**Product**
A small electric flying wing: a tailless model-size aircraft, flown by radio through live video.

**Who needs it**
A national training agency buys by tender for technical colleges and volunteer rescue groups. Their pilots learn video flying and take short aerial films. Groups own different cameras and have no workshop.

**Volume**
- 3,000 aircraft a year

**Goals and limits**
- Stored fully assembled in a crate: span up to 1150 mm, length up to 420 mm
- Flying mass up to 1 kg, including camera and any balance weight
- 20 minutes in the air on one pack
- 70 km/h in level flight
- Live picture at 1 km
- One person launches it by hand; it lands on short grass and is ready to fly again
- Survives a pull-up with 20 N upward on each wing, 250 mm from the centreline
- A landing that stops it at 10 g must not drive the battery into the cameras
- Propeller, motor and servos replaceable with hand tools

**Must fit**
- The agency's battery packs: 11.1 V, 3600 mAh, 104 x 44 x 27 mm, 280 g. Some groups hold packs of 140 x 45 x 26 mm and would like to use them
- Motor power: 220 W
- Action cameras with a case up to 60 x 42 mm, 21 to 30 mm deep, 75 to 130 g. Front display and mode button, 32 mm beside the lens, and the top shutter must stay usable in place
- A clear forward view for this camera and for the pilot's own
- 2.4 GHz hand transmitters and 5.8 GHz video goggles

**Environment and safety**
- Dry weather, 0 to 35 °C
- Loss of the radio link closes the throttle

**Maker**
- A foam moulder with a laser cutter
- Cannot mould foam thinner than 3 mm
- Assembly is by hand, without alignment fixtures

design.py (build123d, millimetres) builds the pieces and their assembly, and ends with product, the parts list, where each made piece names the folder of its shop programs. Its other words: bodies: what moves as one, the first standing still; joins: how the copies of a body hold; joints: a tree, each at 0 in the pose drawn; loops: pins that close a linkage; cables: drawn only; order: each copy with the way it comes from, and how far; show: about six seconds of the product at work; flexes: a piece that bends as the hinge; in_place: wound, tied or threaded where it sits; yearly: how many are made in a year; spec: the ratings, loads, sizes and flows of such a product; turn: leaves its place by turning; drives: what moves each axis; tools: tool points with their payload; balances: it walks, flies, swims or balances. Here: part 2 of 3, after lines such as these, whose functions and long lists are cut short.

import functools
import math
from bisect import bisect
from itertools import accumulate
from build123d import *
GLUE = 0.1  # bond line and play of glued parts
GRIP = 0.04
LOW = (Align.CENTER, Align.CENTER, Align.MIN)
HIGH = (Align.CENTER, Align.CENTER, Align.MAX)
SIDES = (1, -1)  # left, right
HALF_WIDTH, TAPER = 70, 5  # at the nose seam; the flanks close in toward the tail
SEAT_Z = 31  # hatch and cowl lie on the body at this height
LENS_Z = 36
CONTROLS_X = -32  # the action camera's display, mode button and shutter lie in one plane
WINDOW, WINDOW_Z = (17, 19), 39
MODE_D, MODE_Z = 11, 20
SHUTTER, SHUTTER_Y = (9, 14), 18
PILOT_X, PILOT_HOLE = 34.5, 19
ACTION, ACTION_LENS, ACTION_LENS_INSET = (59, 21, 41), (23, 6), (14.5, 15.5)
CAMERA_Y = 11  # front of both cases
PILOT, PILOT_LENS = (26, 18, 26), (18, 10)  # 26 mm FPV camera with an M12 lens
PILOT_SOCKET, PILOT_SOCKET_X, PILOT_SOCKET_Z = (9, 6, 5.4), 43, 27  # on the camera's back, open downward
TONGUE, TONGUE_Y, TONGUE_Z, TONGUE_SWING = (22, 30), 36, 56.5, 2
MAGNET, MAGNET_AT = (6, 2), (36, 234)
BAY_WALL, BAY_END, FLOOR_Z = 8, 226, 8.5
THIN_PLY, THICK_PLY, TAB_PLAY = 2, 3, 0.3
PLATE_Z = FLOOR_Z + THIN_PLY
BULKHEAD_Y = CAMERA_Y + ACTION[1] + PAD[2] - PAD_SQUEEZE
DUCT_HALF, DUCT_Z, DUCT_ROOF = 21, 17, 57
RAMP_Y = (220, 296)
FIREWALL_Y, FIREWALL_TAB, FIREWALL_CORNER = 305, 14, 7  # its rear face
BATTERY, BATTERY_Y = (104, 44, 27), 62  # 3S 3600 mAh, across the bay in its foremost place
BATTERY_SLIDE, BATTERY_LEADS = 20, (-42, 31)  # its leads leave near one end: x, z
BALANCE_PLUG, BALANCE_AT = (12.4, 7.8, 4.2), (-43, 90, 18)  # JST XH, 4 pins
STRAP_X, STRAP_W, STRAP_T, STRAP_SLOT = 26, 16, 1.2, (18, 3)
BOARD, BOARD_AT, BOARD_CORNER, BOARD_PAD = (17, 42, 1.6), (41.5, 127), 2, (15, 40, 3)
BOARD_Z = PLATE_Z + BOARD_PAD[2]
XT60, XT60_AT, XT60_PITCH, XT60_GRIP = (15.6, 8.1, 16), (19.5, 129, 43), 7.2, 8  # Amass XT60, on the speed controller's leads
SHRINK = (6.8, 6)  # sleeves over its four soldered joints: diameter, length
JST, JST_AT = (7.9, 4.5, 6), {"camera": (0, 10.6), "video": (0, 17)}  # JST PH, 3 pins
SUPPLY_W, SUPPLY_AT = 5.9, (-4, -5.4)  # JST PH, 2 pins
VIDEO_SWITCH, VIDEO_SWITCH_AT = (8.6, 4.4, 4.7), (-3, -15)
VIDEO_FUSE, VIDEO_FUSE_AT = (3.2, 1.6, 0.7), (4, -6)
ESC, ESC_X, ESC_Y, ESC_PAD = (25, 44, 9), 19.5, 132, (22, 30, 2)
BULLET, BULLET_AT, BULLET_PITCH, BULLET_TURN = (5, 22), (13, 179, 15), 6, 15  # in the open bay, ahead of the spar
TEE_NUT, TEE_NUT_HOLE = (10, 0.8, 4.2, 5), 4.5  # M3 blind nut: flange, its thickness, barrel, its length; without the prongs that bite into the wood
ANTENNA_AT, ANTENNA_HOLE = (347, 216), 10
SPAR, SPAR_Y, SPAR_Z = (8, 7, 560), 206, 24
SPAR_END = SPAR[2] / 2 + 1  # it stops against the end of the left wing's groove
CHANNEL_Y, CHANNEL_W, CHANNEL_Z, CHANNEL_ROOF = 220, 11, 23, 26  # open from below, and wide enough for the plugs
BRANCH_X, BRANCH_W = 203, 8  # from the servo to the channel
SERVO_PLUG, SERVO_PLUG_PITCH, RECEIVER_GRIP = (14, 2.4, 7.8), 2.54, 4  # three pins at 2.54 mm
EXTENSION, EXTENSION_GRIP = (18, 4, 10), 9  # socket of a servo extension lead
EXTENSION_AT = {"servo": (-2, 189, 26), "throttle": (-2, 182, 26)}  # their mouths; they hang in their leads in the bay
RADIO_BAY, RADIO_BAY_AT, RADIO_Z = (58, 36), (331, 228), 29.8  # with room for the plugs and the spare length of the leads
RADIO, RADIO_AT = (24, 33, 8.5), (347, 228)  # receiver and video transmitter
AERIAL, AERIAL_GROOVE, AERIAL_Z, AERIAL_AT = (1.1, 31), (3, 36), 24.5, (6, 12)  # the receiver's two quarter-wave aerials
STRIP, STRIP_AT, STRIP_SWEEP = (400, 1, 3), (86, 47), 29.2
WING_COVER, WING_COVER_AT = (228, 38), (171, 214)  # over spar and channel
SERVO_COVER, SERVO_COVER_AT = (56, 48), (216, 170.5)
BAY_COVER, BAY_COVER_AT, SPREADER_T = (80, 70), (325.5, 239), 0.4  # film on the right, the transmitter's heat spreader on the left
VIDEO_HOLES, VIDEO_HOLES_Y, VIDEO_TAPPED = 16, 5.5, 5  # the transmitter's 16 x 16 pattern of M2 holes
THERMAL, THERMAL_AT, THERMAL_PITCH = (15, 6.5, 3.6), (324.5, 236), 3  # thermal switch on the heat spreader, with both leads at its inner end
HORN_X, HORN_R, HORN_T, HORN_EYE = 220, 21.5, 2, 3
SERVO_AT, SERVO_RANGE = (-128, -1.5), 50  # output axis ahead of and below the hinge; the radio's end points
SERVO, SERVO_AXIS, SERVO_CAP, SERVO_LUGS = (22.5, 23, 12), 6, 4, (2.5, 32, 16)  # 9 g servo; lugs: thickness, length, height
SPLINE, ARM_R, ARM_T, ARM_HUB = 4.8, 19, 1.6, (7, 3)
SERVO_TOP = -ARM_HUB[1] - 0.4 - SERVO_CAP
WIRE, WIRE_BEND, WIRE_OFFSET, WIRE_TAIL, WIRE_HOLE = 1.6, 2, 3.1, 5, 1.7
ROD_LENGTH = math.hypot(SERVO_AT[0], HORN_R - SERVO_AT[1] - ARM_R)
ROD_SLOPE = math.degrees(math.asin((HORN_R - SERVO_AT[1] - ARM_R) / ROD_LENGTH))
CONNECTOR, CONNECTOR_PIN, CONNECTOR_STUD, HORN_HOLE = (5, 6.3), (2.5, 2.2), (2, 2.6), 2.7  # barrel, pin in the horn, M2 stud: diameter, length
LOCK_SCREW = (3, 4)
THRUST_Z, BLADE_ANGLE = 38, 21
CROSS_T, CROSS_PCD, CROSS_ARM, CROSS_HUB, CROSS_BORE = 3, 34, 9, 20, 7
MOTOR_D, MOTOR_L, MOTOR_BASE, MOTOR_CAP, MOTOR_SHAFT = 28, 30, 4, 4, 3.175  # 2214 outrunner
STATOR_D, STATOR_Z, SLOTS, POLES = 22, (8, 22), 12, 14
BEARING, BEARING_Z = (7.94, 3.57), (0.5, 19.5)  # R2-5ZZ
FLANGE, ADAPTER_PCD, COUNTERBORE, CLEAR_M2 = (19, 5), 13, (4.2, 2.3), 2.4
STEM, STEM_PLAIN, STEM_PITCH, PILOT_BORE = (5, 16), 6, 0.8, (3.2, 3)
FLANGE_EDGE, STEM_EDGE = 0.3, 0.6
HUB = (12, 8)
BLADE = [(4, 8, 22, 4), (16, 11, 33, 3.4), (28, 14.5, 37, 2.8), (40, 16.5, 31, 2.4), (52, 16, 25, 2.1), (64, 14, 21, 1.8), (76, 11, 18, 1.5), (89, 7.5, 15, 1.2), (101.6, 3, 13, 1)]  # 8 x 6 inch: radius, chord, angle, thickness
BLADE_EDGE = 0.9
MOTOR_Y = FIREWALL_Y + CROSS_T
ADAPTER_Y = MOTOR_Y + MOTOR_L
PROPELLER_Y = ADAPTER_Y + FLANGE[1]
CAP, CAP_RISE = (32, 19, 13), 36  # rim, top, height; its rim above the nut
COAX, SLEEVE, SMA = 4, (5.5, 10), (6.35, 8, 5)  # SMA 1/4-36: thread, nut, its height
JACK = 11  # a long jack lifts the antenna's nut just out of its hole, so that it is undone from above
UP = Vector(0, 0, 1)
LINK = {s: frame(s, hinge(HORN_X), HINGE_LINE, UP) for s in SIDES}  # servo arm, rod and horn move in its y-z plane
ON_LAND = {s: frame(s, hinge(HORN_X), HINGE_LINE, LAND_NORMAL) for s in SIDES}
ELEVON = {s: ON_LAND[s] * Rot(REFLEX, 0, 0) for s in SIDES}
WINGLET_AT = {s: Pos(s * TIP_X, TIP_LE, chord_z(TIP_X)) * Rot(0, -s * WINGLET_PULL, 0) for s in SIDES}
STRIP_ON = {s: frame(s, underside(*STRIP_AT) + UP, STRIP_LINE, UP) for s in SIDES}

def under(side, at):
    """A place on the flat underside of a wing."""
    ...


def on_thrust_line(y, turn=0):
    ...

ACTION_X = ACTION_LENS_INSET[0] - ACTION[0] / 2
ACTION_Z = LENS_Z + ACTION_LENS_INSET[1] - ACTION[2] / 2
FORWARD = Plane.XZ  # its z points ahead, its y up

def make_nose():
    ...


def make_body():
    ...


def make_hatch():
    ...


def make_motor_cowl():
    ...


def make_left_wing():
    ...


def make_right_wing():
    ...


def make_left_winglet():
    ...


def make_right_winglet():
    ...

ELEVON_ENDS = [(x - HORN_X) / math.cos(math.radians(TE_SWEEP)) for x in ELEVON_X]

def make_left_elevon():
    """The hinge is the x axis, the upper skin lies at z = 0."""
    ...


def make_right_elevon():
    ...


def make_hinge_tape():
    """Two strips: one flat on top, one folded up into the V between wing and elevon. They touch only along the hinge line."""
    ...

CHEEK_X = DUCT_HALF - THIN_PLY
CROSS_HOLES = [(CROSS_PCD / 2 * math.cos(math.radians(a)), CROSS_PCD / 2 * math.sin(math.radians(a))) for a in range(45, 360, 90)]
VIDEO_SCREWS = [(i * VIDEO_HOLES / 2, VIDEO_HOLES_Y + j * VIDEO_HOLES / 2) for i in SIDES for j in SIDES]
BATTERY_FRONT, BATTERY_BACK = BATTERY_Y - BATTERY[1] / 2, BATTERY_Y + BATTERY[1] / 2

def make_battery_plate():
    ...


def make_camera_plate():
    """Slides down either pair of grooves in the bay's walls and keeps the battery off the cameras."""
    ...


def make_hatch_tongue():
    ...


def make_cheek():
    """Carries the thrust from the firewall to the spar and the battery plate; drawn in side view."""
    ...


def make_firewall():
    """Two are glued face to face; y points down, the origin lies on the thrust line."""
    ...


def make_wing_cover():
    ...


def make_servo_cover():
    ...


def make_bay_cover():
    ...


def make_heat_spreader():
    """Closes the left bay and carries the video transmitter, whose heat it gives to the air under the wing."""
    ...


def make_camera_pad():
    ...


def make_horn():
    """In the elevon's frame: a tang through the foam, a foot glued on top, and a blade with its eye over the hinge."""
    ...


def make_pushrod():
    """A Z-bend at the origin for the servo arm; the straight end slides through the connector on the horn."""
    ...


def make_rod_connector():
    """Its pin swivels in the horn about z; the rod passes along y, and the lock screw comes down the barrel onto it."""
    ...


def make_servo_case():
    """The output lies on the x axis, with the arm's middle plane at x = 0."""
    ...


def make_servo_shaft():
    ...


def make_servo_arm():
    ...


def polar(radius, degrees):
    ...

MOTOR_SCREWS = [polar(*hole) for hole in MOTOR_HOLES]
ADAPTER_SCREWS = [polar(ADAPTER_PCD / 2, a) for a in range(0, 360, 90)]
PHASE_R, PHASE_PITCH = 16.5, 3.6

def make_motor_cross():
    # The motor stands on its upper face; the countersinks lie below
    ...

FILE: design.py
def make_motor_stator():
    # Base with its M3 holes at 16 and 19 mm, bearing tube, twelve wound teeth
    boss = BEARING[0] / 2 + 1.3
    with BuildPart() as stator:
        with BuildSketch():
            Circle(MOTOR_D / 2)
            with Locations((0, PHASE_R - 2)):  # lead-out of the three phases
                RectangleRounded(3 * PHASE_PITCH + 1, 8, 1.5)
            with Locations(MOTOR_SCREWS):
                Circle(1.5, mode=Mode.SUBTRACT)
            with Locations([polar(10, a) for a in (0, 180, 270)]):
                Circle(2.2, mode=Mode.SUBTRACT)
        extrude(amount=MOTOR_BASE)
        Cylinder(boss, BEARING_Z[1] + BEARING[1], align=LOW)
        with BuildSketch(Plane.XY.offset(STATOR_Z[0])):
            Circle(STATOR_D / 2)
            Circle(STATOR_D / 2 - 1, mode=Mode.SUBTRACT)
            with PolarLocations(STATOR_D / 2, SLOTS, 180 / SLOTS):
                Rectangle(3, 1.2, mode=Mode.SUBTRACT)
        extrude(amount=STATOR_Z[1] - STATOR_Z[0])
        with Locations((0, 0, sum(STATOR_Z) / 2)), PolarLocations((boss + STATOR_D / 2 - 1) / 2, SLOTS):
            Box(STATOR_D / 2 - boss - 0.4, 2.4, STATOR_Z[1] - STATOR_Z[0] + 3)
        Cylinder(BEARING[0] / 2 - 1, MOTOR_L, align=LOW, mode=Mode.SUBTRACT)
        Cylinder(BEARING[0] / 2, BEARING_Z[0] + BEARING[1], align=LOW, mode=Mode.SUBTRACT)
        with Locations((0, 0, BEARING_Z[1])):
            Cylinder(BEARING[0] / 2, BEARING[1], align=LOW, mode=Mode.SUBTRACT)
    return stator.part


def make_motor_bell():
    # Bell with fourteen magnets and cooling holes, shaft and its circlip
    r, cap, rim = MOTOR_D / 2, MOTOR_L - MOTOR_CAP, MOTOR_BASE + 1
    shaft, upper, lower = MOTOR_SHAFT / 2 - 0.01, BEARING_Z[1] + BEARING[1] + 0.05, BEARING_Z[0] - 0.05
    with BuildPart() as bell:
        with BuildSketch(Plane.XZ):
            Polygon((0, -1.5), (shaft, -1.5), (shaft, lower - 0.6), (2.4, lower - 0.6), (2.4, lower), (shaft, lower), (shaft, upper), (2.3, upper), (3.5, cap), (r - 1, cap), (r - 1, rim), (r, rim),
                    (r, MOTOR_L - 2), (r - 2, MOTOR_L), (shaft, MOTOR_L), (shaft, MOTOR_L + 2.2), (0, MOTOR_L + 2.2), align=None)
        revolve(axis=Axis.Z)
        with Locations((0, 0, sum(STATOR_Z) / 2)), PolarLocations((STATOR_D / 2 + 0.3 + r - 0.7) / 2, POLES):
            Box(r - 0.7 - STATOR_D / 2 - 0.3, 4, STATOR_Z[1] - STATOR_Z[0])
        with Locations((0, 0, cap)):
            with Locations(ADAPTER_SCREWS):
                Cylinder(1, MOTOR_CAP, align=LOW, mode=Mode.SUBTRACT)
            with PolarLocations(r - 3.3, 8, 22.5):
                Cylinder(1.7, MOTOR_CAP, align=LOW, mode=Mode.SUBTRACT)
    return bell.part


def make_propeller_adapter():
    # Centred on the motor's shaft, screwed to its bell; M5 stem
    with BuildPart() as adapter:
        Cylinder(FLANGE[0] / 2, FLANGE[1], align=LOW)
        chamfer(adapter.edges().filter_by(GeomType.CIRCLE), FLANGE_EDGE)
        Cylinder(STEM[0] / 2, FLANGE[1] + STEM[1], align=LOW)
        chamfer(adapter.edges().sort_by(Axis.Z)[-1], STEM_EDGE)
        Cylinder(PILOT_BORE[0] / 2, PILOT_BORE[1], align=LOW, mode=Mode.SUBTRACT)
        with Locations([(x, y, FLANGE[1]) for x, y in ADAPTER_SCREWS]):
            CounterBoreHole(CLEAR_M2 / 2, COUNTERBORE[0] / 2, COUNTERBORE[1])
    return adapter.part


def blade_plane(radius, angle):
    """A blade section's plane: x runs from the leading edge to the trailing edge, y toward the pressure face."""
    return Plane((radius, 0, HUB[1] / 2), (0, *polar(1, angle)), (1, 0, 0))


@functools.cache
def blade():
    sections = []
    for radius, chord, angle, thick in BLADE:
        edge, place = BLADE_EDGE / 2 / math.cos(math.radians(angle)), blade_plane(radius, angle)
        nose, tail = place.from_local_coords((-chord / 2, 0)), place.from_local_coords((chord / 2, 0))
        back = [nose - UP * edge, place.from_local_coords((-0.15 * chord, BLADE_EDGE / 2 - thick)), tail - UP * edge]
        sections.append(Wire([Edge.make_spline(back, parameters=[0, 0.4, 1]), Edge.make_line(back[-1], tail + UP * edge), Edge.make_line(tail + UP * edge, nose + UP * edge), Edge.make_line(nose + UP * edge, back[0])]))
    return Solid.make_loft(sections)


@functools.cache
def make_propeller():
    """A two-blade pusher; z points aft."""
    with BuildPart() as propeller:
        with BuildSketch(Plane.XY.offset(HUB[1] / 2)):
            Circle(HUB[0] / 2)
        extrude(amount=HUB[1] / 2, both=True, taper=1)
        with PolarLocations(0, 2):
            add(blade())
        Cylinder((STEM[0] + GLUE) / 2, HUB[1], align=LOW, mode=Mode.SUBTRACT)
    return propeller.part


def make_power_board():
    with BuildPart() as board:
        with BuildSketch():
            RectangleRounded(*BOARD[:2], BOARD_CORNER)
        extrude(amount=BOARD[2])
    return board.part


def keyed(width, depth):
    """The outline of an XT60 housing, with its two cut corners."""
    w, d = width / 2, depth / 2
    return Face(Wire.make_polygon([(w, -d), (w, d), (2.5 - w, d), (-w, d - 2.5), (-w, 2.5 - d), (2.5 - w, -d)]))


def make_battery_socket():
    with BuildPart() as socket:
        extrude(keyed(*XT60[:2]), XT60[2])
        extrude(Pos(0, 0, XT60[2]) * keyed(XT60[0] - 1.6, XT60[1] - 1.6), -XT60_GRIP, mode=Mode.SUBTRACT)
    return socket.part


def make_battery_plug():
    with BuildPart() as plug:
        extrude(keyed(*XT60[:2]), XT60_GRIP)
        extrude(keyed(XT60[0] - 1.6 + GRIP, XT60[1] - 1.6 + GRIP), -XT60_GRIP)
    return plug.part


def jst_socket(width):
    with BuildPart() as socket:
        Box(width, *JST[1:], align=LOW)
        with Locations((0, 0, JST[2])):
            Box(width - 1, JST[1] - 1, 4, align=HIGH, mode=Mode.SUBTRACT)
    return socket.part


def jst_plug(width):
    with BuildPart() as plug:
        Box(width - 1 + GRIP, JST[1] - 1 + GRIP, 4, align=HIGH)
        Box(width, JST[1], 2, align=LOW)
    return plug.part


def make_video_socket():
    return jst_socket(JST[0])


def make_video_plug():
    return jst_plug(JST[0])


def make_supply_socket():
    return jst_socket(SUPPLY_W)


def make_supply_plug():
    return jst_plug(SUPPLY_W)


SMA_AT = (ANTENNA_AT[0] - RADIO_AT[0], ANTENNA_AT[1] - RADIO_AT[1])
SOCKET_Y = CHANNEL_Y - RADIO_AT[1]


def make_receiver():
    """Six channels, the first foremost; its end pins face +x, its aerials lie at right angles."""
    with BuildPart() as receiver:
        with BuildSketch():
            RectangleRounded(*RADIO[:2], 2)
        extrude(amount=-RADIO[2])
        with Locations([(RADIO[0] / 2 - RECEIVER_GRIP / 2, SOCKET_Y + k * SERVO_PLUG_PITCH, -RADIO[2] / 2) for k in range(-1, 5)]):
            Box(RECEIVER_GRIP, SERVO_PLUG[1] - GRIP, SERVO_PLUG[2] - GRIP, mode=Mode.SUBTRACT)
        with Locations(Pos(-RADIO[0] / 2, AERIAL_AT[1], AERIAL_Z - RADIO_Z) * Rot(0, -90, 0), Pos(-AERIAL_AT[0], RADIO[1] / 2, AERIAL_Z - RADIO_Z) * Rot(-90, 0, 0)):
            Cylinder(AERIAL[0] / 2, AERIAL[1], align=LOW)
    return receiver.part


def make_extension_socket():
    """Its mouth lies at the origin and faces +x."""
    with BuildPart() as socket:
        Box(*EXTENSION, align=(Align.MAX, Align.CENTER, Align.CENTER))
        Box(EXTENSION_GRIP, SERVO_PLUG[1] - GRIP, SERVO_PLUG[2] - GRIP, align=(Align.MAX, Align.CENTER, Align.CENTER), mode=Mode.SUBTRACT)
    return socket.part


def make_video_transmitter():
    """Its flat metal base is screwed to the heat spreader with thermal paste; its SMA jack stands up through the wing."""
    with BuildPart() as unit:
        with BuildSketch():
            RectangleRounded(*RADIO[:2], 2)
        extrude(amount=RADIO[2])
        with Locations(VIDEO_SCREWS):
            Cylinder(1, VIDEO_TAPPED, align=LOW, mode=Mode.SUBTRACT)
        with Locations((-RADIO[0] / 2, SOCKET_Y, RADIO[2] / 2)):
            Box(8, JST[0] - 1, JST[1] - 1, mode=Mode.SUBTRACT)
        with Locations((*SMA_AT, RADIO[2])):
            Cylinder(SMA[0] / 2, JACK, align=LOW)
    return unit.part


def make_antenna_stem():
    """SMA plug, strain sleeve and semi-rigid coax; z = 0 lies 1 mm under the nut."""
    with BuildPart() as stem:
        with BuildSketch(Plane.XY.offset(1)):
            RegularPolygon(SMA[1] / 2, 6, major_radius=False)
        extrude(amount=SMA[2])
        with BuildSketch(Plane.XZ):
            top, sleeve = CAP_RISE + 3, SLEEVE[1]
            Polygon((0, SMA[2]), (SLEEVE[0] / 2, SMA[2]), (SLEEVE[0] / 2, sleeve), (COAX / 2, sleeve + 3), (COAX / 2, top), (0, top), align=None)
        revolve(axis=Axis.Z)
        Cylinder(SMA[0] / 2, SMA[2], align=LOW, mode=Mode.SUBTRACT)
    return stem.part


def make_antenna_cap():
    rim, top, high = CAP[0] / 2, CAP[1] / 2, CAP[2]
    with BuildPart() as cap:
        with BuildSketch(Plane.XZ) as half:
            Polygon((COAX / 2, -11), (COAX / 2 + 1, -11), (COAX + 1, 0), (rim, 0), (rim - 1.5, high - 5), (top, high), (0, high), (0, 3), (COAX / 2, 3), align=None)
            fillet([v for v in half.vertices() if v.X > COAX + 2 and v.Y > 1], 5)
            fillet(half.vertices().sort_by(Axis.X)[-1], 1.5)
        revolve(axis=Axis.Z)
    return cap.part


def make_action_camera():
    """z points ahead along the lens, from the front of the case."""
    middle, top = (ACTION_X, ACTION_Z - LENS_Z), ACTION_LENS_INSET[1]
    with BuildPart() as camera:
        with BuildSketch(), Locations(middle):
            RectangleRounded(ACTION[0], ACTION[2], 3)
        extrude(amount=-ACTION[1])
        Cylinder(ACTION_LENS[0] / 2, ACTION_LENS[1], align=LOW)
        chamfer(camera.edges().sort_by(Axis.Z)[-1], 0.8)
        with Locations((0, 0, ACTION_LENS[1])):
            Cone(6, 9, 1.5, align=HIGH, mode=Mode.SUBTRACT)
        with Locations((CONTROLS_X, MODE_Z - LENS_Z, 0)):
            Cylinder(MODE_D / 2 - 1, 1, align=LOW)
        with Locations((CONTROLS_X, WINDOW_Z - LENS_Z, 0)):
            Box(WINDOW[0] - 2, WINDOW[1] - 3, 0.4, align=HIGH, mode=Mode.SUBTRACT)
        with Locations(Pos(CONTROLS_X, top, CAMERA_Y - SHUTTER_Y - 2) * Rot(-90, 0, 0)):
            Cylinder(4, 0.4, align=HIGH, mode=Mode.SUBTRACT)
    return camera.part


def make_pilot_camera():
    with BuildPart() as camera:
        with BuildSketch():
            RectangleRounded(PILOT[0], PILOT[2], 3)
        extrude(amount=-PILOT[1])
        Cylinder(7, PILOT_LENS[1] - 4, align=LOW)
        with Locations((0, 0, PILOT_LENS[1])):
            Cylinder(PILOT_LENS[0] / 2, 4, align=HIGH)
            Cone(4, 7, 1.2, align=HIGH, mode=Mode.SUBTRACT)
        with Locations((PILOT_SOCKET_X - PILOT_X, PILOT_SOCKET_Z - LENS_Z, -PILOT[1] - PILOT_SOCKET[2] / 2)):
            Box(*PILOT_SOCKET, align=(Align.CENTER, Align.MIN, Align.CENTER))
            Box(JST[0] - 1, 4, JST[1] - 1, align=(Align.CENTER, Align.MIN, Align.CENTER), mode=Mode.SUBTRACT)
    return camera.part


def make_battery():
    with BuildPart() as pack:
        Box(*BATTERY, align=LOW)
        fillet(pack.edges(), 2.5)
    return pack.part


def make_battery_strap():
    """Round the battery and under the plate; z = 0 on the plate."""
    inside = (BATTERY[1], BATTERY[2] + THIN_PLY)
    with BuildPart() as strap:
        with BuildSketch(Plane.YZ), Locations((0, inside[1] / 2 - THIN_PLY)):
            RectangleRounded(inside[0] + 2 * STRAP_T, inside[1] + 2 * STRAP_T, STRAP_T + 0.1)
            RectangleRounded(*inside, 0.1, mode=Mode.SUBTRACT)
        extrude(amount=STRAP_W / 2, both=True)
    return strap.part


def make_speed_controller():
    """A sleeved board with its heat spreader above and two capacitors at the supply end."""
    with BuildPart() as esc:
        with Locations((0, 5, 0)):
            Box(ESC[0], ESC[1] - 10, ESC[2] - 2, align=LOW)
            fillet(esc.edges().filter_by(Axis.Y), 2)
            Box(ESC[0] - 5, ESC[1] - 18, ESC[2], align=LOW)
        with Locations([Pos(s * 4.1, 11 - ESC[1] / 2, 4.2) * Rot(90, 0, 0) for s in SIDES]):
            Cylinder(4, 11, align=LOW)
    return esc.part


def make_blind_nut():
    flange, thick, barrel, length = TEE_NUT
    with BuildPart() as nut:
        Cylinder(flange / 2, thick, align=HIGH)
        Cylinder(barrel / 2, length, align=LOW)
        Hole(1.5)
    return nut.part


# ================================================================ plain stock and standard parts
def tube(outside, inside, length):
    with BuildPart() as stock:
        Cylinder(outside / 2, length, align=LOW)
        if inside:
            Hole(inside / 2)
    return stock.part


def block(*size, align=LOW):
    with BuildPart() as stock:
        Box(*size, align=align)
    return stock.part


def screw(d, length, head, high, key, sunk=False):
    with BuildPart() as fastener:
        Cylinder(d / 2, length, align=HIGH)
        if sunk:
            Cone(d / 2, head / 2, high, align=HIGH)
        else:
            Cylinder(head / 2, high, align=LOW)
        with BuildSketch(Plane.XY.offset(0 if sunk else high)):
            RegularPolygon(key / 2, 6, major_radius=False)
        extrude(amount=-high * 0.55, mode=Mode.SUBTRACT)
    return fastener.part


def make_spar():
    return tube(*SPAR)


def make_magnet():
    return tube(MAGNET[0], 0, MAGNET[1])


def make_stiffening_strip():
    return block(*STRIP, align=(Align.MIN, Align.CENTER, Align.MIN))


def make_motor_bearing():
    return tube(BEARING[0], MOTOR_SHAFT, BEARING[1])


def make_board_pad():
    return block(*BOARD_PAD)


def make_controller_pad():
    return block(*ESC_PAD)


def make_bullet_connector():
    return tube(BULLET[0], 0, BULLET[1])


def make_shrink_sleeve():
    """With the soldered joint inside it."""
    return tube(SHRINK[0], 0, SHRINK[1])


def make_thermal_switch():
    return block(*THERMAL)


def make_video_fuse():
    return block(*VIDEO_FUSE)


def make_video_switch():
    with BuildPart() as switch:
        Box(*VIDEO_SWITCH, align=LOW)
        with Locations((1, 0, VIDEO_SWITCH[2])):
            Box(2, 1.5, 3, align=LOW)
    return switch.part


def make_servo_plug():
    return block(*SERVO_PLUG, align=Align.CENTER)


def make_balance_plug():
    return block(*BALANCE_PLUG, align=(Align.CENTER, Align.MIN, Align.CENTER))


def make_propeller_washer():
    return tube(10, 5.3, 1)


def make_mount_screw():
    return screw(3, 8, 5.5, 3, 2.5)


def make_motor_screw():
    return screw(3, 6, 6.72, 1.86, 2, sunk=True)


def make_adapter_screw():
    return screw(2, 6, 3.8, 2, 1.5)


def make_arm_screw():
    return screw(2, 5, 4, 1.6, 1.5)


def make_video_screw():
    return screw(2, 4, 4, 1.6, 1.5)


def make_lock_screw():
    with BuildPart() as fastener:
        Cylinder(LOCK_SCREW[0] / 2, LOCK_SCREW[1], align=HIGH)
        chamfer(fastener.edges().sort_by(Axis.Z)[0], 0.4)
        with BuildSketch():
            RegularPolygon(0.75, 6, major_radius=False)
        extrude(amount=-1.2, mode=Mode.SUBTRACT)
    return fastener.part


def make_connector_nut():
    with BuildPart() as nut:
        with BuildSketch():
            RegularPolygon(2, 6, major_radius=False)
        extrude(amount=1.6)
        Hole(CONNECTOR_STUD[0] / 2)
    return nut.part


def make_propeller_nut():
    with BuildPart() as nut:
        with BuildSketch():
            RegularPolygon(4, 6, major_radius=False)
        extrude(amount=4.7)
        Cylinder(3.7, 6.2, align=LOW)
        Hole(STEM[0] / 2)
    return nut.part


# ================================================================ places
def flipped(side, axis="y"):
    """Turns a symmetric part over for the right wing."""
    return Rot() if side > 0 else Rot(0, 180, 0) if axis == "y" else Rot(0, 0, 180)


SERVO_ON = {s: LINK[s] * Pos(0, *SERVO_AT) for s in SIDES}
ROD_ON = {s: SERVO_ON[s] * Pos(0, 0, ARM_R) * Rot(ROD_SLOPE, 0, 0) for s in SIDES}
CONNECTOR_ON = {s: ROD_ON[s] * Pos(0, ROD_LENGTH, 0) * Rot(0, s * 90, 0) for s in SIDES}
TAPE_ON = {s: ON_LAND[s] * Pos(s * sum(ELEVON_ENDS) / 2, 0, 0) for s in SIDES}
ON_BOARD = Pos(*BOARD_AT, BOARD_Z + BOARD[2])
XT60_ON = Pos(*XT60_AT) * Rot(-90, 0, 0)
BULLET_ON = {k: Pos(*BULLET_AT) * Pos(k * BULLET_PITCH, 0, 0) * Rot(0, 0, BULLET_TURN) * Rot(-90, 0, 0) * Pos(0, 0, -BULLET[1] / 2) for k in (-1, 0, 1)}
CROSS_ON, MOTOR_ON = on_thrust_line(FIREWALL_Y), on_thrust_line(MOTOR_Y)
ADAPTER_ON, PROPELLER_ON = on_thrust_line(ADAPTER_Y, BLADE_ANGLE), on_thrust_line(PROPELLER_Y, BLADE_ANGLE)
SPREADER_ON = under(1, BAY_COVER_AT)
THERMAL_ON = SPREADER_ON * Pos(THERMAL_AT[0] - BAY_COVER_AT[0], THERMAL_AT[1] - BAY_COVER_AT[1])
VIDEO_ON = SPREADER_ON * Pos(RADIO_AT[0] - BAY_COVER_AT[0], RADIO_AT[1] - BAY_COVER_AT[1])
VIDEO_PLUG_ON = VIDEO_ON * Pos(-RADIO[0] / 2, SOCKET_Y, RADIO[2] / 2) * Rot(0, -90, 0) * Rot(0, 0, 90)
ANTENNA_ON = VIDEO_ON * Pos(*SMA_AT, RADIO[2] + JACK - SMA[2])
PLUG_X, PLUG_Z = RADIO_AT[0] - RADIO[0] / 2, RADIO_Z - RADIO[2] / 2
ESC_Z = PLATE_Z + ESC_PAD[2]
PILOT_PLUG_Y = CAMERA_Y + PILOT[1] + PILOT_SOCKET[2] / 2
EXTENSION_ON = [Pos(*at) for at in EXTENSION_AT.values()]

if __name__ == "__main__":
    tee_nut, magnet, video_plug = make_blind_nut(), make_magnet(), make_video_plug()
    strip = make_stiffening_strip()
    cap_screw, servo_plug = make_mount_screw(), make_servo_plug()
    assembly = Compound(children=[
        Pos() * make_body(),  # Body-1
        Pos() * make_nose(),  # Nose-1
        Pos() * make_hatch(),  # Hatch-1
        Pos() * make_motor_cowl(),  # Motor cowl-1
        Pos() * make_left_wing(),  # Left wing-1
        Pos() * make_right_wing(),  # Right wing-1
        WINGLET_AT[1] * make_left_winglet(),  # Left winglet-1
        WINGLET_AT[-1] * make_right_winglet(),  # Right winglet-1
        ELEVON[1] * make_left_elevon(),  # Left elevon-1
        ELEVON[-1] * make_right_elevon(),  # Right elevon-1
        Pos(0, 0, FLOOR_Z) * make_battery_plate(),  # Battery plate-1
        Pos(0, BULKHEAD_Y + THIN_PLY, 0) * FORWARD.location * make_camera_plate(),  # Camera plate-1
        Pos(ACTION_X, BULKHEAD_Y, ACTION_Z) * FORWARD.location * make_camera_pad(),  # Camera pad-1
        Pos(0, TONGUE_Y, TONGUE_Z - THIN_PLY) * make_hatch_tongue(),  # Hatch tongue-1
        *[Plane.YZ.offset(x).location * make_cheek() for x in (CHEEK_X, -DUCT_HALF)],  # Cheek
        *[on_thrust_line(FIREWALL_Y - k * THICK_PLY) * make_firewall() for k in (1, 2)],  # Firewall
        *[on_thrust_line(FIREWALL_Y - 2 * THICK_PLY) * Pos(x, y) * tee_nut for x, y in CROSS_HOLES],  # Blind nut
        *[Pos(s * MAGNET_AT[0], MAGNET_AT[1], z) * magnet for z in (SEAT_Z - MAGNET[1], SEAT_Z) for s in SIDES],  # Magnet
        Pos(SPAR_END - SPAR[2], SPAR_Y, SPAR_Z) * Rot(0, 90, 0) * make_spar(),  # Spar-1
        *[STRIP_ON[s] * flipped(s, "z") * strip for s in SIDES],  # Stiffening strip
        *[under(s, WING_COVER_AT) * make_wing_cover() for s in SIDES],  # Wing cover
        *[under(s, SERVO_COVER_AT) * make_servo_cover() for s in SIDES],  # Servo cover
        under(-1, BAY_COVER_AT) * make_bay_cover(),  # Bay cover-1
        *[TAPE_ON[s] * make_hinge_tape() for s in SIDES],  # Hinge tape
        *[ELEVON[s] * make_horn() for s in SIDES],  # Horn
        *[ROD_ON[s] * flipped(s) * make_pushrod() for s in SIDES],  # Pushrod
        *[CONNECTOR_ON[s] * make_rod_connector() for s in SIDES],  # Rod connector
        *[CONNECTOR_ON[s] * Pos(0, 0, WIRE_OFFSET + WIRE / 2 + LOCK_SCREW[1]) * make_lock_screw() for s in SIDES],  # Lock screw
        *[CONNECTOR_ON[s] * Pos(0, 0, -CONNECTOR_PIN[1] / 2) * Rot(180, 0, 0) * make_connector_nut() for s in SIDES],  # Connector nut
        *[SERVO_ON[s] * flipped(s) * make_servo_case() for s in SIDES],  # Servo case
        *[SERVO_ON[s] * flipped(s) * make_servo_shaft() for s in SIDES],  # Servo shaft
        *[SERVO_ON[s] * flipped(s, "z") * make_servo_arm() for s in SIDES],  # Servo arm
        *[SERVO_ON[s] * Rot(0, s * 90, 0) * Pos(0, 0, ARM_T / 2) * make_arm_screw() for s in SIDES],  # Arm screw
        CROSS_ON * make_motor_cross(),  # Motor cross-1
        *[CROSS_ON * Pos(x, y, CROSS_T) * cap_screw for x, y in CROSS_HOLES],  # Mount screw
        *[CROSS_ON * Pos(x, y, 0) * Rot(180, 0, 0) * make_motor_screw() for x, y in MOTOR_SCREWS],  # Motor screw
        MOTOR_ON * make_motor_stator(),  # Motor stator-1
        *[MOTOR_ON * Pos(0, 0, z) * make_motor_bearing() for z in BEARING_Z],  # Motor bearing
        MOTOR_ON * Rot(0, 0, BLADE_ANGLE) * make_motor_bell(),  # Motor bell-1
        ADAPTER_ON * make_propeller_adapter(),  # Propeller adapter-1
        *[ADAPTER_ON * Pos(x, y, FLANGE[1] - COUNTERBORE[1]) * make_adapter_screw() for x, y in ADAPTER_SCREWS],  # Adapter screw
        PROPELLER_ON * make_propeller(),  # Propeller-1
        PROPELLER_ON * Pos(0, 0, HUB[1]) * make_propeller_washer(),  # Propeller washer-1
        PROPELLER_ON * Pos(0, 0, HUB[1] + 1) * make_propeller_nut(),  # Propeller nut-1
        Pos(*BOARD_AT, PLATE_Z) * make_board_pad(),  # Board pad-1
        Pos(*BOARD_AT, BOARD_Z) * make_power_board(),  # Power board-1
        ON_BOARD * Pos(*SUPPLY_AT) * make_supply_socket(),  # Supply socket-1
        ON_BOARD * Pos(*SUPPLY_AT, JST[2]) * make_supply_plug(),  # Supply plug-1
        ON_BOARD * Pos(*VIDEO_SWITCH_AT) * make_video_switch(),  # Video switch-1
        ON_BOARD * Pos(*VIDEO_FUSE_AT) * make_video_fuse(),  # Video fuse-1
        XT60_ON * make_battery_socket(),  # Battery socket-1
        XT60_ON * Pos(0, 0, XT60[2]) * make_battery_plug(),  # Battery plug-1
        *[XT60_ON * Pos(k * XT60_PITCH / 2, 0, z) * make_shrink_sleeve() for z in (-SHRINK[1], XT60[2] + XT60_GRIP) for k in SIDES],  # Shrink sleeve
        *[ON_BOARD * Pos(*at) * make_video_socket() for at in JST_AT.values()],  # Video socket
        *[ON_BOARD * Pos(*at, JST[2]) * video_plug for at in JST_AT.values()],  # Video plug
        VIDEO_PLUG_ON * video_plug,  # Video plug-3
        Pos(PILOT_SOCKET_X, PILOT_PLUG_Y, PILOT_SOCKET_Z) * Rot(180, 0, 0) * video_plug,  # Video plug-4
        Pos(ESC_X, ESC_Y + 4, PLATE_Z) * make_controller_pad(),  # Controller pad-1
        Pos(ESC_X, ESC_Y, ESC_Z) * make_speed_controller(),  # Speed controller-1
        *[place * make_bullet_connector() for place in BULLET_ON.values()],  # Bullet connector
        Pos(0, BATTERY_Y, PLATE_Z) * make_battery(),  # Battery-1
        Pos(*BALANCE_AT) * make_balance_plug(),  # Balance plug-1
        *[Pos(s * STRAP_X, BATTERY_Y, PLATE_Z) * make_battery_strap() for s in SIDES],  # Battery strap
        Pos(-RADIO_AT[0], RADIO_AT[1], RADIO_Z) * make_receiver(),  # Receiver-1
        *[Pos(SERVO_PLUG[0] / 2 - RECEIVER_GRIP - PLUG_X, CHANNEL_Y + k * SERVO_PLUG_PITCH, PLUG_Z) * servo_plug for k in (-1, 0, 1)],  # Servo plug
        *[place * Pos(SERVO_PLUG[0] / 2 - EXTENSION_GRIP, 0, 0) * servo_plug for place in EXTENSION_ON],  # Servo plug
        *[place * make_extension_socket() for place in EXTENSION_ON],  # Extension socket
        SPREADER_ON * Pos(0, 0, -SPREADER_T) * make_heat_spreader(),  # Heat spreader-1
        VIDEO_ON * make_video_transmitter(),  # Video transmitter-1
        THERMAL_ON * make_thermal_switch(),  # Thermal switch-1
        *[VIDEO_ON * Pos(x, y, -SPREADER_T) * Rot(180, 0, 0) * make_video_screw() for x, y in VIDEO_SCREWS],  # Video screw
        ANTENNA_ON * make_antenna_stem(),  # Antenna stem-1
        ANTENNA_ON * Pos(0, 0, CAP_RISE) * make_antenna_cap(),  # Antenna cap-1
        Pos(0, CAMERA_Y, LENS_Z) * FORWARD.location * make_action_camera(),  # Action camera-1
        Pos(PILOT_X, CAMERA_Y, LENS_Z) * FORWARD.location * make_pilot_camera(),  # Pilot camera-1
    ])


# ================================================================ product
def copies(name, *numbers):
    return [f"{name}-{k}" for k in numbers]


def made(name, material, finish, **more):
    return {name: {"folder": name.lower().replace(" ", "_"), "material": material, "finish": finish, **more}}


def bought(what, finish, grams, **more):
    return {"bought": what, "finish": finish, "grams": grams, **more}


def thread(d, pitch, start, end, male=False):
    return {"male": male, "d": d, "pitch": pitch, "from": list(start), "to": list(end)}


def put(names, way=None, travel=40):
    return {"put": [names] if isinstance(names, str) else names, **({"from": list(way), "travel": travel} if way is not None else {})}


def point(place, *local):
    return list((place * Pos(*local)).position)


def heading(place, *local):
    return list((place * Pos(*local)).position - place.position)


def lead(d, colour, start, *points, end):
    """A cable on the airframe: the way it leaves, its points, the way it arrives."""
    runs = [Vector(b) - Vector(a) for a, b in zip(points, points[1:])]
    ways = [Vector(start), *(a * a.length + b * b.length for a, b in zip(runs, runs[1:])), Vector(end)]
    return {"d": d, "finish": f"{colour} rubber", "through": [["airframe", list(p), list(w.normalized())] for p, w in zip(points, ways)]}


AFT, AHEAD, LEFT, RIGHT, ABOVE, BELOW = (0, 1, 0), (0, -1, 0), (1, 0, 0), (-1, 0, 0), (0, 0, 1), (0, 0, -1)
HANDS = [(1, 1, "left", "Left"), (-1, 2, "right", "Right")]
FOAM_PIECES = ["Body", "Nose", "Hatch", "Motor cowl", *(f"{hand} {part}" for hand in ("Left", "Right") for part in ("wing", "winglet", "elevon"))]
MOTOR = "brushless outrunner motor 2214, 1200 rpm/V, 11.1 V 220 W"
SERVO_UNIT = "9 g servo, 5 V 0.7 A, 0.16 N m, 120 degrees of travel"
ANTENNA = "5.8 GHz circularly polarised antenna with SMA plug"
ELEVON_RANGE = 43
POWER_WIRE, XT60_LOOP = 3.5, 22  # 14 AWG silicone; radius of the slack in the battery's leads


def ribbon(colours, start, *spots, end):
    """A lead of several cores; each spot is a point and the step from core to core there."""
    return [lead(1.1, colour, start, *(tuple(Vector(p) + Vector(step) * (k - (len(colours) - 1) / 2)) for p, step in spots), end=end) for k, colour in enumerate(colours)]


STACKED, ABREAST = (0, 0, 1.15), (1.15, 0, 0)
SERVO_CORES, THROTTLE_CORES, VIDEO_CORES = ("brown", "red", "orange"), ("black", "red", "white"), ("black", "red", "yellow")
PLUG_END, SOCKET_END = SERVO_PLUG[0] - EXTENSION_GRIP, -EXTENSION[0]
PINS = (0, 0, SERVO_PLUG_PITCH)


def at_extension(name, x):
    """Where the cores meet the plug (x > 0) or the socket of an extension lead."""
    return tuple(Vector(EXTENSION_AT[name]) + Vector(x, 0, 0)), PINS


def in_channel(k, *xs):
    """Three leads lie side by side in a channel; k is -1 for the foremost."""
    return [((x, CHANNEL_Y + SERVO_PLUG_PITCH * k, CHANNEL_Z), STACKED) for x in xs]


def from_servo(side):
    """The servo's own lead: down its branch, under the spar and into the front of the wing's channel, where it turns right."""
    low = SPAR_Z - SPAR[0] / 2 - 0.9
    return [(point(SERVO_ON[side], side * (SERVO_TOP - SERVO[0] + 2.8), SERVO_AXIS, 0), ABREAST), *(((side * BRANCH_X, SPAR_Y + y, low), ABREAST) for y in (-6, -1, 3)),
            ((side * BRANCH_X - 2, CHANNEL_Y - 5, low + 2), (0.8, 0, 0.8)), *in_channel(-1, side * BRANCH_X - 12)]


def over_spar(side, k):
    """From ahead of the cheeks, over the spar and out through the notch in the bay's wall."""
    x = CHEEK_X + 15 - 4 * k
    return [((side * x, SPAR_Y, SPAR_Z + SPAR[0] / 2 + 2.5), STACKED), *in_channel(k, side * (x + 12), side * HALF_WIDTH)]


def to_receiver(k):
    return [*in_channel(k, RADIO_BAY[0] / 2 + 6 - RADIO_BAY_AT[0]), ((SERVO_PLUG[0] - RECEIVER_GRIP - PLUG_X, CHANNEL_Y + k * SERVO_PLUG_PITCH, PLUG_Z), PINS)]

def power_leads(k, colour):
    """Battery to its plug in a slack loop, the socket to the speed controller, and the video tap from that socket; k is 1 for plus and -1 for minus."""
    (x, y, z), esc_x, esc_y = XT60_AT, ESC_X + k * 10.6, ESC_Y - ESC[1] / 2 + 10
    pin, y, plug_y, outlet = x + k * XT60_PITCH / 2, y - SHRINK[1], y + XT60[2] + XT60_GRIP + SHRINK[1], (BATTERY_LEADS[0] - k * 2.3, BATTERY_BACK, BATTERY_LEADS[1])
    turn = XT60_LOOP + k * XT60_PITCH / 2
    tap, low = point(ON_BOARD, SUPPLY_AT[0] + k, SUPPLY_AT[1], JST[2] + 2), ESC_Z + 3.5
    return [lead(POWER_WIRE, colour, AFT, outlet, (pin - 2 * turn, plug_y - 4, z - 2), (pin - turn, plug_y + turn, z), (pin, plug_y, z), end=AHEAD),
            lead(POWER_WIRE, colour, AHEAD, (pin, y, z), ((pin + esc_x) / 2, esc_y - (z - low) / 2 + 2, (z + low) / 2), (esc_x, esc_y, low), end=AFT),
            lead(1.4, colour, AHEAD, (pin, y, z + 2.6), (pin + 8 - k * 2, y - 10 + k * 2, z + 5), (tap[0], y - 6, z - 4), tap, end=BELOW)]


def phase_leads(k, colour):
    along, z = heading(BULLET_ON[k], 0, 0, 1), THRUST_Z - PHASE_R
    return [lead(POWER_WIRE, "black", AFT, (ESC_X + k * BULLET_PITCH, ESC_Y + ESC[1] / 2, ESC_Z + 3.5), point(BULLET_ON[k], 0, 0, 0), end=along),
            lead(POWER_WIRE, colour, along, point(BULLET_ON[k], 0, 0, BULLET[1]), (k * BULLET_PITCH, BAY_END, BULLET_AT[2]), (k * PHASE_PITCH, RAMP_Y[1] - 4, z), (k * PHASE_PITCH, MOTOR_Y, z), end=AFT)]


def jst(name, above=0):
    return point(ON_BOARD, *JST_AT[name], JST[2] + 2 + above), (2, 0, 0)


def to_transmitter():
    """From the power board to the left wing's radio bay."""
    return [jst("video"), ((BOARD_AT[0] - 2, BOARD_AT[1] + 32, 32), ABREAST), *over_spar(1, 1), *in_channel(1, RADIO_BAY_AT[0] - RADIO_BAY[0] / 2)]


def thermal_pin(k):
    return point(THERMAL_ON, -THERMAL[0] / 2, k * THERMAL_PITCH / 2, THERMAL[2] / 2)


def wing_steps(s, k, hand, Hand):
    """A wing is finished aside. Its leads lie in its open channel and hang out at the root, with their plugs on."""
    axis, inward, down = heading(SERVO_ON[s], s, 0, 0), heading(SERVO_ON[s], -s, 0, 0), heading(SERVO_ON[s], 0, 0, -1)
    if s > 0:
        up, below = heading(VIDEO_ON, 0, 0, 1), heading(VIDEO_ON, 0, 0, -1)
        radio = [put("Heat spreader-1"), put("Thermal switch-1", up, 10), put("Video transmitter-1", up, 10), put(copies("Video screw", 1, 2, 3, 4), below, 10), put("Video plug-3", heading(VIDEO_PLUG_ON, 0, 0, 1), 10)]
        fitted = [put("Spar-1", BELOW, 20), put("@left radio", below, 30), put(["Antenna stem-1", "Antenna cap-1"], up, 15)]
    else:
        radio = [put("Receiver-1"), *(put(plug, LEFT, 10) for plug in copies("Servo plug", 1, 2, 3))]
        fitted = [put("@right radio", BELOW, 30), put("Bay cover-1", BELOW, 10)]
    return [{"group": f"{hand} servo", "steps": [put([f"Servo case-{k}", f"Servo shaft-{k}"]), put(f"Servo arm-{k}", axis, 10), put(f"Arm screw-{k}", axis, 10)]},
            {"group": f"{hand} radio", "steps": radio},
            {"group": f"{hand} elevon", "steps": [put(f"{Hand} elevon-1"), put(f"Horn-{k}", heading(ELEVON[s], 0, 0, 1), 20)]},
            {"group": f"{hand} wing", "steps": [
                put(f"{Hand} wing-1"), put(f"Stiffening strip-{k}", BELOW, 20), *fitted, put(f"@{hand} servo", down, 40), put(f"Servo cover-{k}", BELOW, 10),
                put(f"Hinge tape-{k}", AFT, 20), put(f"@{hand} elevon", AFT),
                put(f"Rod connector-{k}", axis, 10), put(f"Connector nut-{k}", inward, 10), {"put": [f"Pushrod-{k}"], "in_place": "threaded"}, put(f"Lock screw-{k}", axis, 10),
                put(f"{Hand} winglet-1", (s, 0, 0), 30)]},
            put(f"@{hand} wing", (s, 0, 0), SPAR[2] / 2 + (SPAR_END if s > 0 else 0))]


product = {
    "name": "FPV flying wing",
    "yearly": 3000,
    "balances": True,
    "pieces": {
        **{k: v for name in FOAM_PIECES for k, v in made(name, "foam", "#f4f5f5 plastic").items()},
        **{k: v for name in ("Battery plate", "Camera plate", "Hatch tongue", "Cheek", "Firewall") for k, v in made(name, "plywood", "plywood").items()},
        **{k: v for name in ("Wing cover", "Bay cover", "Servo cover") for k, v in made(name, "PET", "white plastic").items()},
        **made("Camera pad", "foam", "dark grey plastic"), **made("Heat spreader", "aluminium 5052-H32", "aluminium"),
        **made("Horn", "PA6", "white plastic"), **made("Pushrod", "stainless steel 304", "stainless steel"),
        **made("Motor cross", "aluminium 6061-T6", "aluminium"), **made("Propeller", "PA6-GF30", "black plastic"), **made("Power board", "FR4", "black plastic"),
        **made("Propeller adapter", "aluminium 6061-T6", "aluminium", threads=[thread(STEM[0], STEM_PITCH, (0, 0, FLANGE[1] + STEM_PLAIN), (0, 0, FLANGE[1] + STEM[1]), male=True)]),
        "Spar": bought("carbon fibre tube 8 x 7 x 560", "black plastic", 10.2, material="carbon fibre"),
        "Stiffening strip": bought("glass fibre strip 3 x 1 x 400", "white plastic", 2.25, material="glass fibre"),
        "Hinge tape": bought("white polyester hinge tape 0.05 x 19, two strips", "#f4f5f5 plastic", 0.7, material="PET", flexible=True),
        "Rod connector": bought("screw-lock pushrod connector for 1.6 mm wire", "steel", 0.8, threads=[
            thread(LOCK_SCREW[0], 0.5, (0, 0, CONNECTOR_PIN[1] / 2 + CONNECTOR[1]), (0, 0, WIRE_OFFSET)),
            thread(CONNECTOR_STUD[0], 0.4, (0, 0, -CONNECTOR_PIN[1] / 2), (0, 0, -CONNECTOR_PIN[1] / 2 - CONNECTOR_STUD[1]), male=True)]),
        "Battery strap": bought("hook-and-loop battery strap 16 x 200", "black fabric", 3, material="fabric", flexible=True),
        "Controller pad": bought("self-adhesive hook-and-loop pad 22 x 30", "black fabric", 1, material="fabric"),
        "Blind nut": bought("pronged blind nut M3 for plywood", "zinc steel", 0.7, threads=[thread(3, 0.5, (0, 0, -TEE_NUT[1]), (0, 0, TEE_NUT[3]))]),
        "Board pad": bought("double-sided foam mounting pad 15 x 40 x 3", "dark grey plastic", 0.3, material="foam"),
        "Magnet": {"bought": "MAGNET 6x2"},
        # Screws and the connectors' nuts are set in threadlocker
        "Lock screw": {"bought": "ISO4026 M3x4"}, "Connector nut": {"bought": "ISO4032 M2"}, "Video screw": {"bought": "ISO7045 M2x4"},
        "Mount screw": {"bought": "ISO4762 M3x8"}, "Motor screw": {"bought": "ISO10642 M3x6"},
        "Adapter screw": {"bought": "ISO4762 M2x6"}, "Arm screw": {"bought": "ISO7045 M2x5"},
        "Propeller washer": {"bought": "ISO7089 M5"}, "Propeller nut": {"bought": "ISO7040 M5"},
        "Motor stator": bought(MOTOR, "#b87333 paint", 33, threads=[thread(3, 0.5, (x, y, 0), (x, y, MOTOR_BASE)) for x, y in MOTOR_SCREWS]),
        "Motor bell": bought(MOTOR, "dark grey paint", 26, threads=[thread(2, 0.4, (x, y, MOTOR_L), (x, y, MOTOR_L - MOTOR_CAP)) for x, y in ADAPTER_SCREWS]),
        "Motor bearing": bought(MOTOR, "steel", 0.7),
        "Servo case": bought(SERVO_UNIT, "#1c2a6b plastic", 8.3),
        "Servo shaft": bought(SERVO_UNIT, "brass", 0.5, threads=[thread(2, 0.4, (0, 0, 0), (-5, 0, 0))]),
        "Servo arm": bought("nylon servo arm, 21-tooth spline 4.8", "white plastic", 0.2, material="PA6"),
        "Speed controller": bought("brushless speed controller 30 A, 11.1 V, with low-voltage cut-off and 5 V 2 A regulator", "#1f7a3a plastic", 26),
        "Bullet connector": bought("3.5 mm bullet plug and socket in their sleeve, 40 A", "black plastic", 2),
        "Battery": bought("lithium polymer battery pack 3S 11.1 V 3600 mAh 25C", "#2b3f8f plastic", 280),
        "Battery plug": bought("XT60 plug, 60 A", "yellow plastic", 3.5), "Battery socket": bought("XT60 socket, 60 A", "yellow plastic", 3.5),
        "Video plug": bought("JST PH plug, 3 pins", "white plastic", 0.2), "Video socket": bought("JST PH header, 3 pins", "white plastic", 0.2),
        "Supply plug": bought("JST PH plug, 2 pins", "white plastic", 0.15), "Supply socket": bought("JST PH header, 2 pins", "white plastic", 0.15),
        "Servo plug": bought("servo plug, 3 pins at 2.54 mm", "black plastic", 0.4),
        "Extension socket": bought("servo extension socket, 3 pins at 2.54 mm", "black plastic", 0.6),
        "Balance plug": bought("JST XH plug, 4 pins", "white plastic", 0.3),
        "Shrink sleeve": bought("adhesive-lined shrink sleeve, 6 mm long", "black plastic", 0.2),
        "Thermal switch": bought("bimetal thermal switch, opens at 60 degrees C, 12 V 2 A", "black plastic", 0.7),
        "Video switch": bought("slide switch, 12 V 1 A", "black plastic", 0.5), "Video fuse": bought("0.75 A fuse 3.2 x 1.6", "white plastic", 0.02),
        "Receiver": bought("2.4 GHz receiver, 6 channels with failsafe, 5 V 0.1 A", "black plastic", 10),
        "Video transmitter": bought("5.8 GHz video transmitter, 7 to 24 V, 3 W", "aluminium", 18, threads=[
            thread(SMA[0], 0.706, (*SMA_AT, RADIO[2]), (*SMA_AT, RADIO[2] + JACK), male=True), *(thread(2, 0.4, (x, y, 0), (x, y, VIDEO_TAPPED)) for x, y in VIDEO_SCREWS)]),
        "Antenna stem": bought(ANTENNA, "#a81e1e plastic", 7, threads=[thread(SMA[0], 0.706, (0, 0, 1), (0, 0, SMA[2]))]),
        "Antenna cap": bought(ANTENNA, "black plastic", 5),
        "Action camera": bought("HD action camera 59 x 41 x 21 with its own cell", "#26282a plastic", 74, prop=True),
        "Pilot camera": bought("FPV camera 26 mm, 5 to 17 V, 0.8 W", "black plastic", 15),
    },
    "bodies": {
        "airframe": ["Body-1"],
        "propeller": ["Motor bell-1", "Propeller adapter-1", *copies("Adapter screw", 1, 2, 3, 4), "Propeller-1", "Propeller washer-1", "Propeller nut-1"],
        **{f"{hand} arm": [f"Servo shaft-{k}", f"Servo arm-{k}", f"Arm screw-{k}"] for s, k, hand, Hand in HANDS},
        **{f"{hand} rod": [f"Pushrod-{k}", f"Rod connector-{k}", f"Lock screw-{k}", f"Connector nut-{k}"] for s, k, hand, Hand in HANDS},
        **{f"{hand} elevon": [f"{Hand} elevon-1", f"Horn-{k}"] for s, k, hand, Hand in HANDS},
    },
    "joins": [
        *[[name, "Body-1", "glue"] for name in ("Nose-1", "Motor cowl-1", "Battery plate-1", "Spar-1", *copies("Cheek", 1, 2), *copies("Magnet", 1, 2))],
        ["Firewall-1", "Firewall-2", "glue"], *[[cheek, name, "glue"] for cheek in copies("Cheek", 1, 2) for name in ("Firewall-1", "Firewall-2", "Battery plate-1", "Spar-1")],
        *[[nut, "Firewall-2", "glue"] for nut in copies("Blind nut", 1, 2, 3, 4)],
        *[[name, "Hatch-1", "glue"] for name in ("Hatch tongue-1", *copies("Magnet", 3, 4))], ["Magnet-1", "Magnet-3", "magnet"], ["Magnet-2", "Magnet-4", "magnet"],
        ["Camera pad-1", "Camera plate-1", "glue"], ["Camera plate-1", "Battery plate-1", "rests"], ["Pilot camera-1", "Nose-1", "glue"],
        # The pad's two halves are stuck to plate and controller and hook into each other; the straps close by hook and loop
        ["Controller pad-1", "Battery plate-1", "glue"], ["Controller pad-1", "Speed controller-1", "glue"], ["Board pad-1", "Battery plate-1", "glue"], ["Board pad-1", "Power board-1", "glue"],
        *[[strap, "Battery-1", "tie"] for strap in copies("Battery strap", 1, 2)], *[[strap, "Battery plate-1", "tie"] for strap in copies("Battery strap", 1, 2)],
        # Plugs hold by their spring contacts and pull out by hand
        *[[f"Servo plug-{k + 3}", f"Extension socket-{k}", "press"] for k in (1, 2)], ["Supply plug-1", "Supply socket-1", "press"], ["Video plug-4", "Pilot camera-1", "press"],
        *[[name, "Power board-1", "solder"] for name in ("Supply socket-1", *copies("Video socket", 1, 2), "Video switch-1", "Video fuse-1")], ["Battery plug-1", "Battery socket-1", "press"],
        *[[sleeve, "Battery socket-1", "glue"] for sleeve in copies("Shrink sleeve", 1, 2)], *[[sleeve, "Battery plug-1", "glue"] for sleeve in copies("Shrink sleeve", 3, 4)],
        *[[f"Video plug-{k}", f"Video socket-{k}", "press"] for k in (1, 2)], ["Video plug-3", "Video transmitter-1", "press"],
        *[[plug, "Receiver-1", "press"] for plug in copies("Servo plug", 1, 2, 3)], ["Receiver-1", "Right wing-1", "glue"],
        *[[name, f"{Hand} wing-1", "glue"] for s, k, hand, Hand in HANDS
          for name in ("Body-1", "Spar-1", f"{Hand} winglet-1", f"Servo case-{k}", f"Hinge tape-{k}", f"Stiffening strip-{k}")],
        # Films and heat spreader hold by acrylic adhesive and peel off again; servos, receiver and pilot camera sit on dabs of hot glue that can be parted
        *[[f"{film}-{k}", f"{Hand} wing-1", "glue"] for film in ("Wing cover", "Servo cover") for s, k, hand, Hand in HANDS],
        ["Heat spreader-1", "Left wing-1", "glue"], ["Bay cover-1", "Right wing-1", "glue"], ["Thermal switch-1", "Heat spreader-1", "glue"],
        # A servo arm takes its torque through the spline's teeth and is kept by its screw
        *[join for s, k, hand, Hand in HANDS for join in ([f"Horn-{k}", f"{Hand} elevon-1", "glue"], [f"Hinge tape-{k}", f"{Hand} elevon-1", "glue"], [f"Servo arm-{k}", f"Servo shaft-{k}", "press"])],
    ],
    "joints": [
        {"name": "propeller", "type": "hinge", "on": "airframe", "moves": "propeller", "at": [0, MOTOR_Y + MOTOR_L / 2, THRUST_Z], "axis": list(AHEAD)},
        *[joint for s, k, hand, Hand in HANDS for joint in (
            {"name": f"{hand} servo", "type": "hinge", "on": "airframe", "moves": f"{hand} arm", "at": point(SERVO_ON[s], s * SERVO_TOP / 2, 0, 0), "axis": heading(LINK[s], 1, 0, 0), "range": [-SERVO_RANGE, SERVO_RANGE]},
            {"name": f"{hand} rod", "type": "hinge", "on": f"{hand} arm", "moves": f"{hand} rod", "at": point(ROD_ON[s], 0, 0, 0), "axis": heading(LINK[s], 1, 0, 0)},
            {"name": f"{hand} elevon", "type": "hinge", "on": "airframe", "moves": f"{hand} elevon", "at": point(LINK[s], 0, 0, 0), "axis": heading(LINK[s], 1, 0, 0), "range": [-ELEVON_RANGE, ELEVON_RANGE], "flexes": f"Hinge tape-{k}"})],
    ],
    "loops": [{"between": [f"{hand} rod", f"{hand} elevon"], "at": point(LINK[s], 0, 0, HORN_R), "axis": heading(LINK[s], 1, 0, 0)} for s, k, hand, Hand in HANDS],
    "drives": [
        {"joint": "propeller", "by": ["Motor stator-1", "Motor bell-1"], "rated": 0.16, "peak": 0.2, "speed": 60000},
        *[{"joint": f"{hand} servo", "by": [f"Servo case-{k}", f"Servo shaft-{k}"], "rated": 0.12, "peak": 0.16, "speed": 545} for s, k, hand, Hand in HANDS],
    ],
    "tools": [{"on": "Nose-1", "at": [ACTION_X, CAMERA_Y + ACTION[1] / 2, ACTION_Z], "payload_kg": 0.13}],
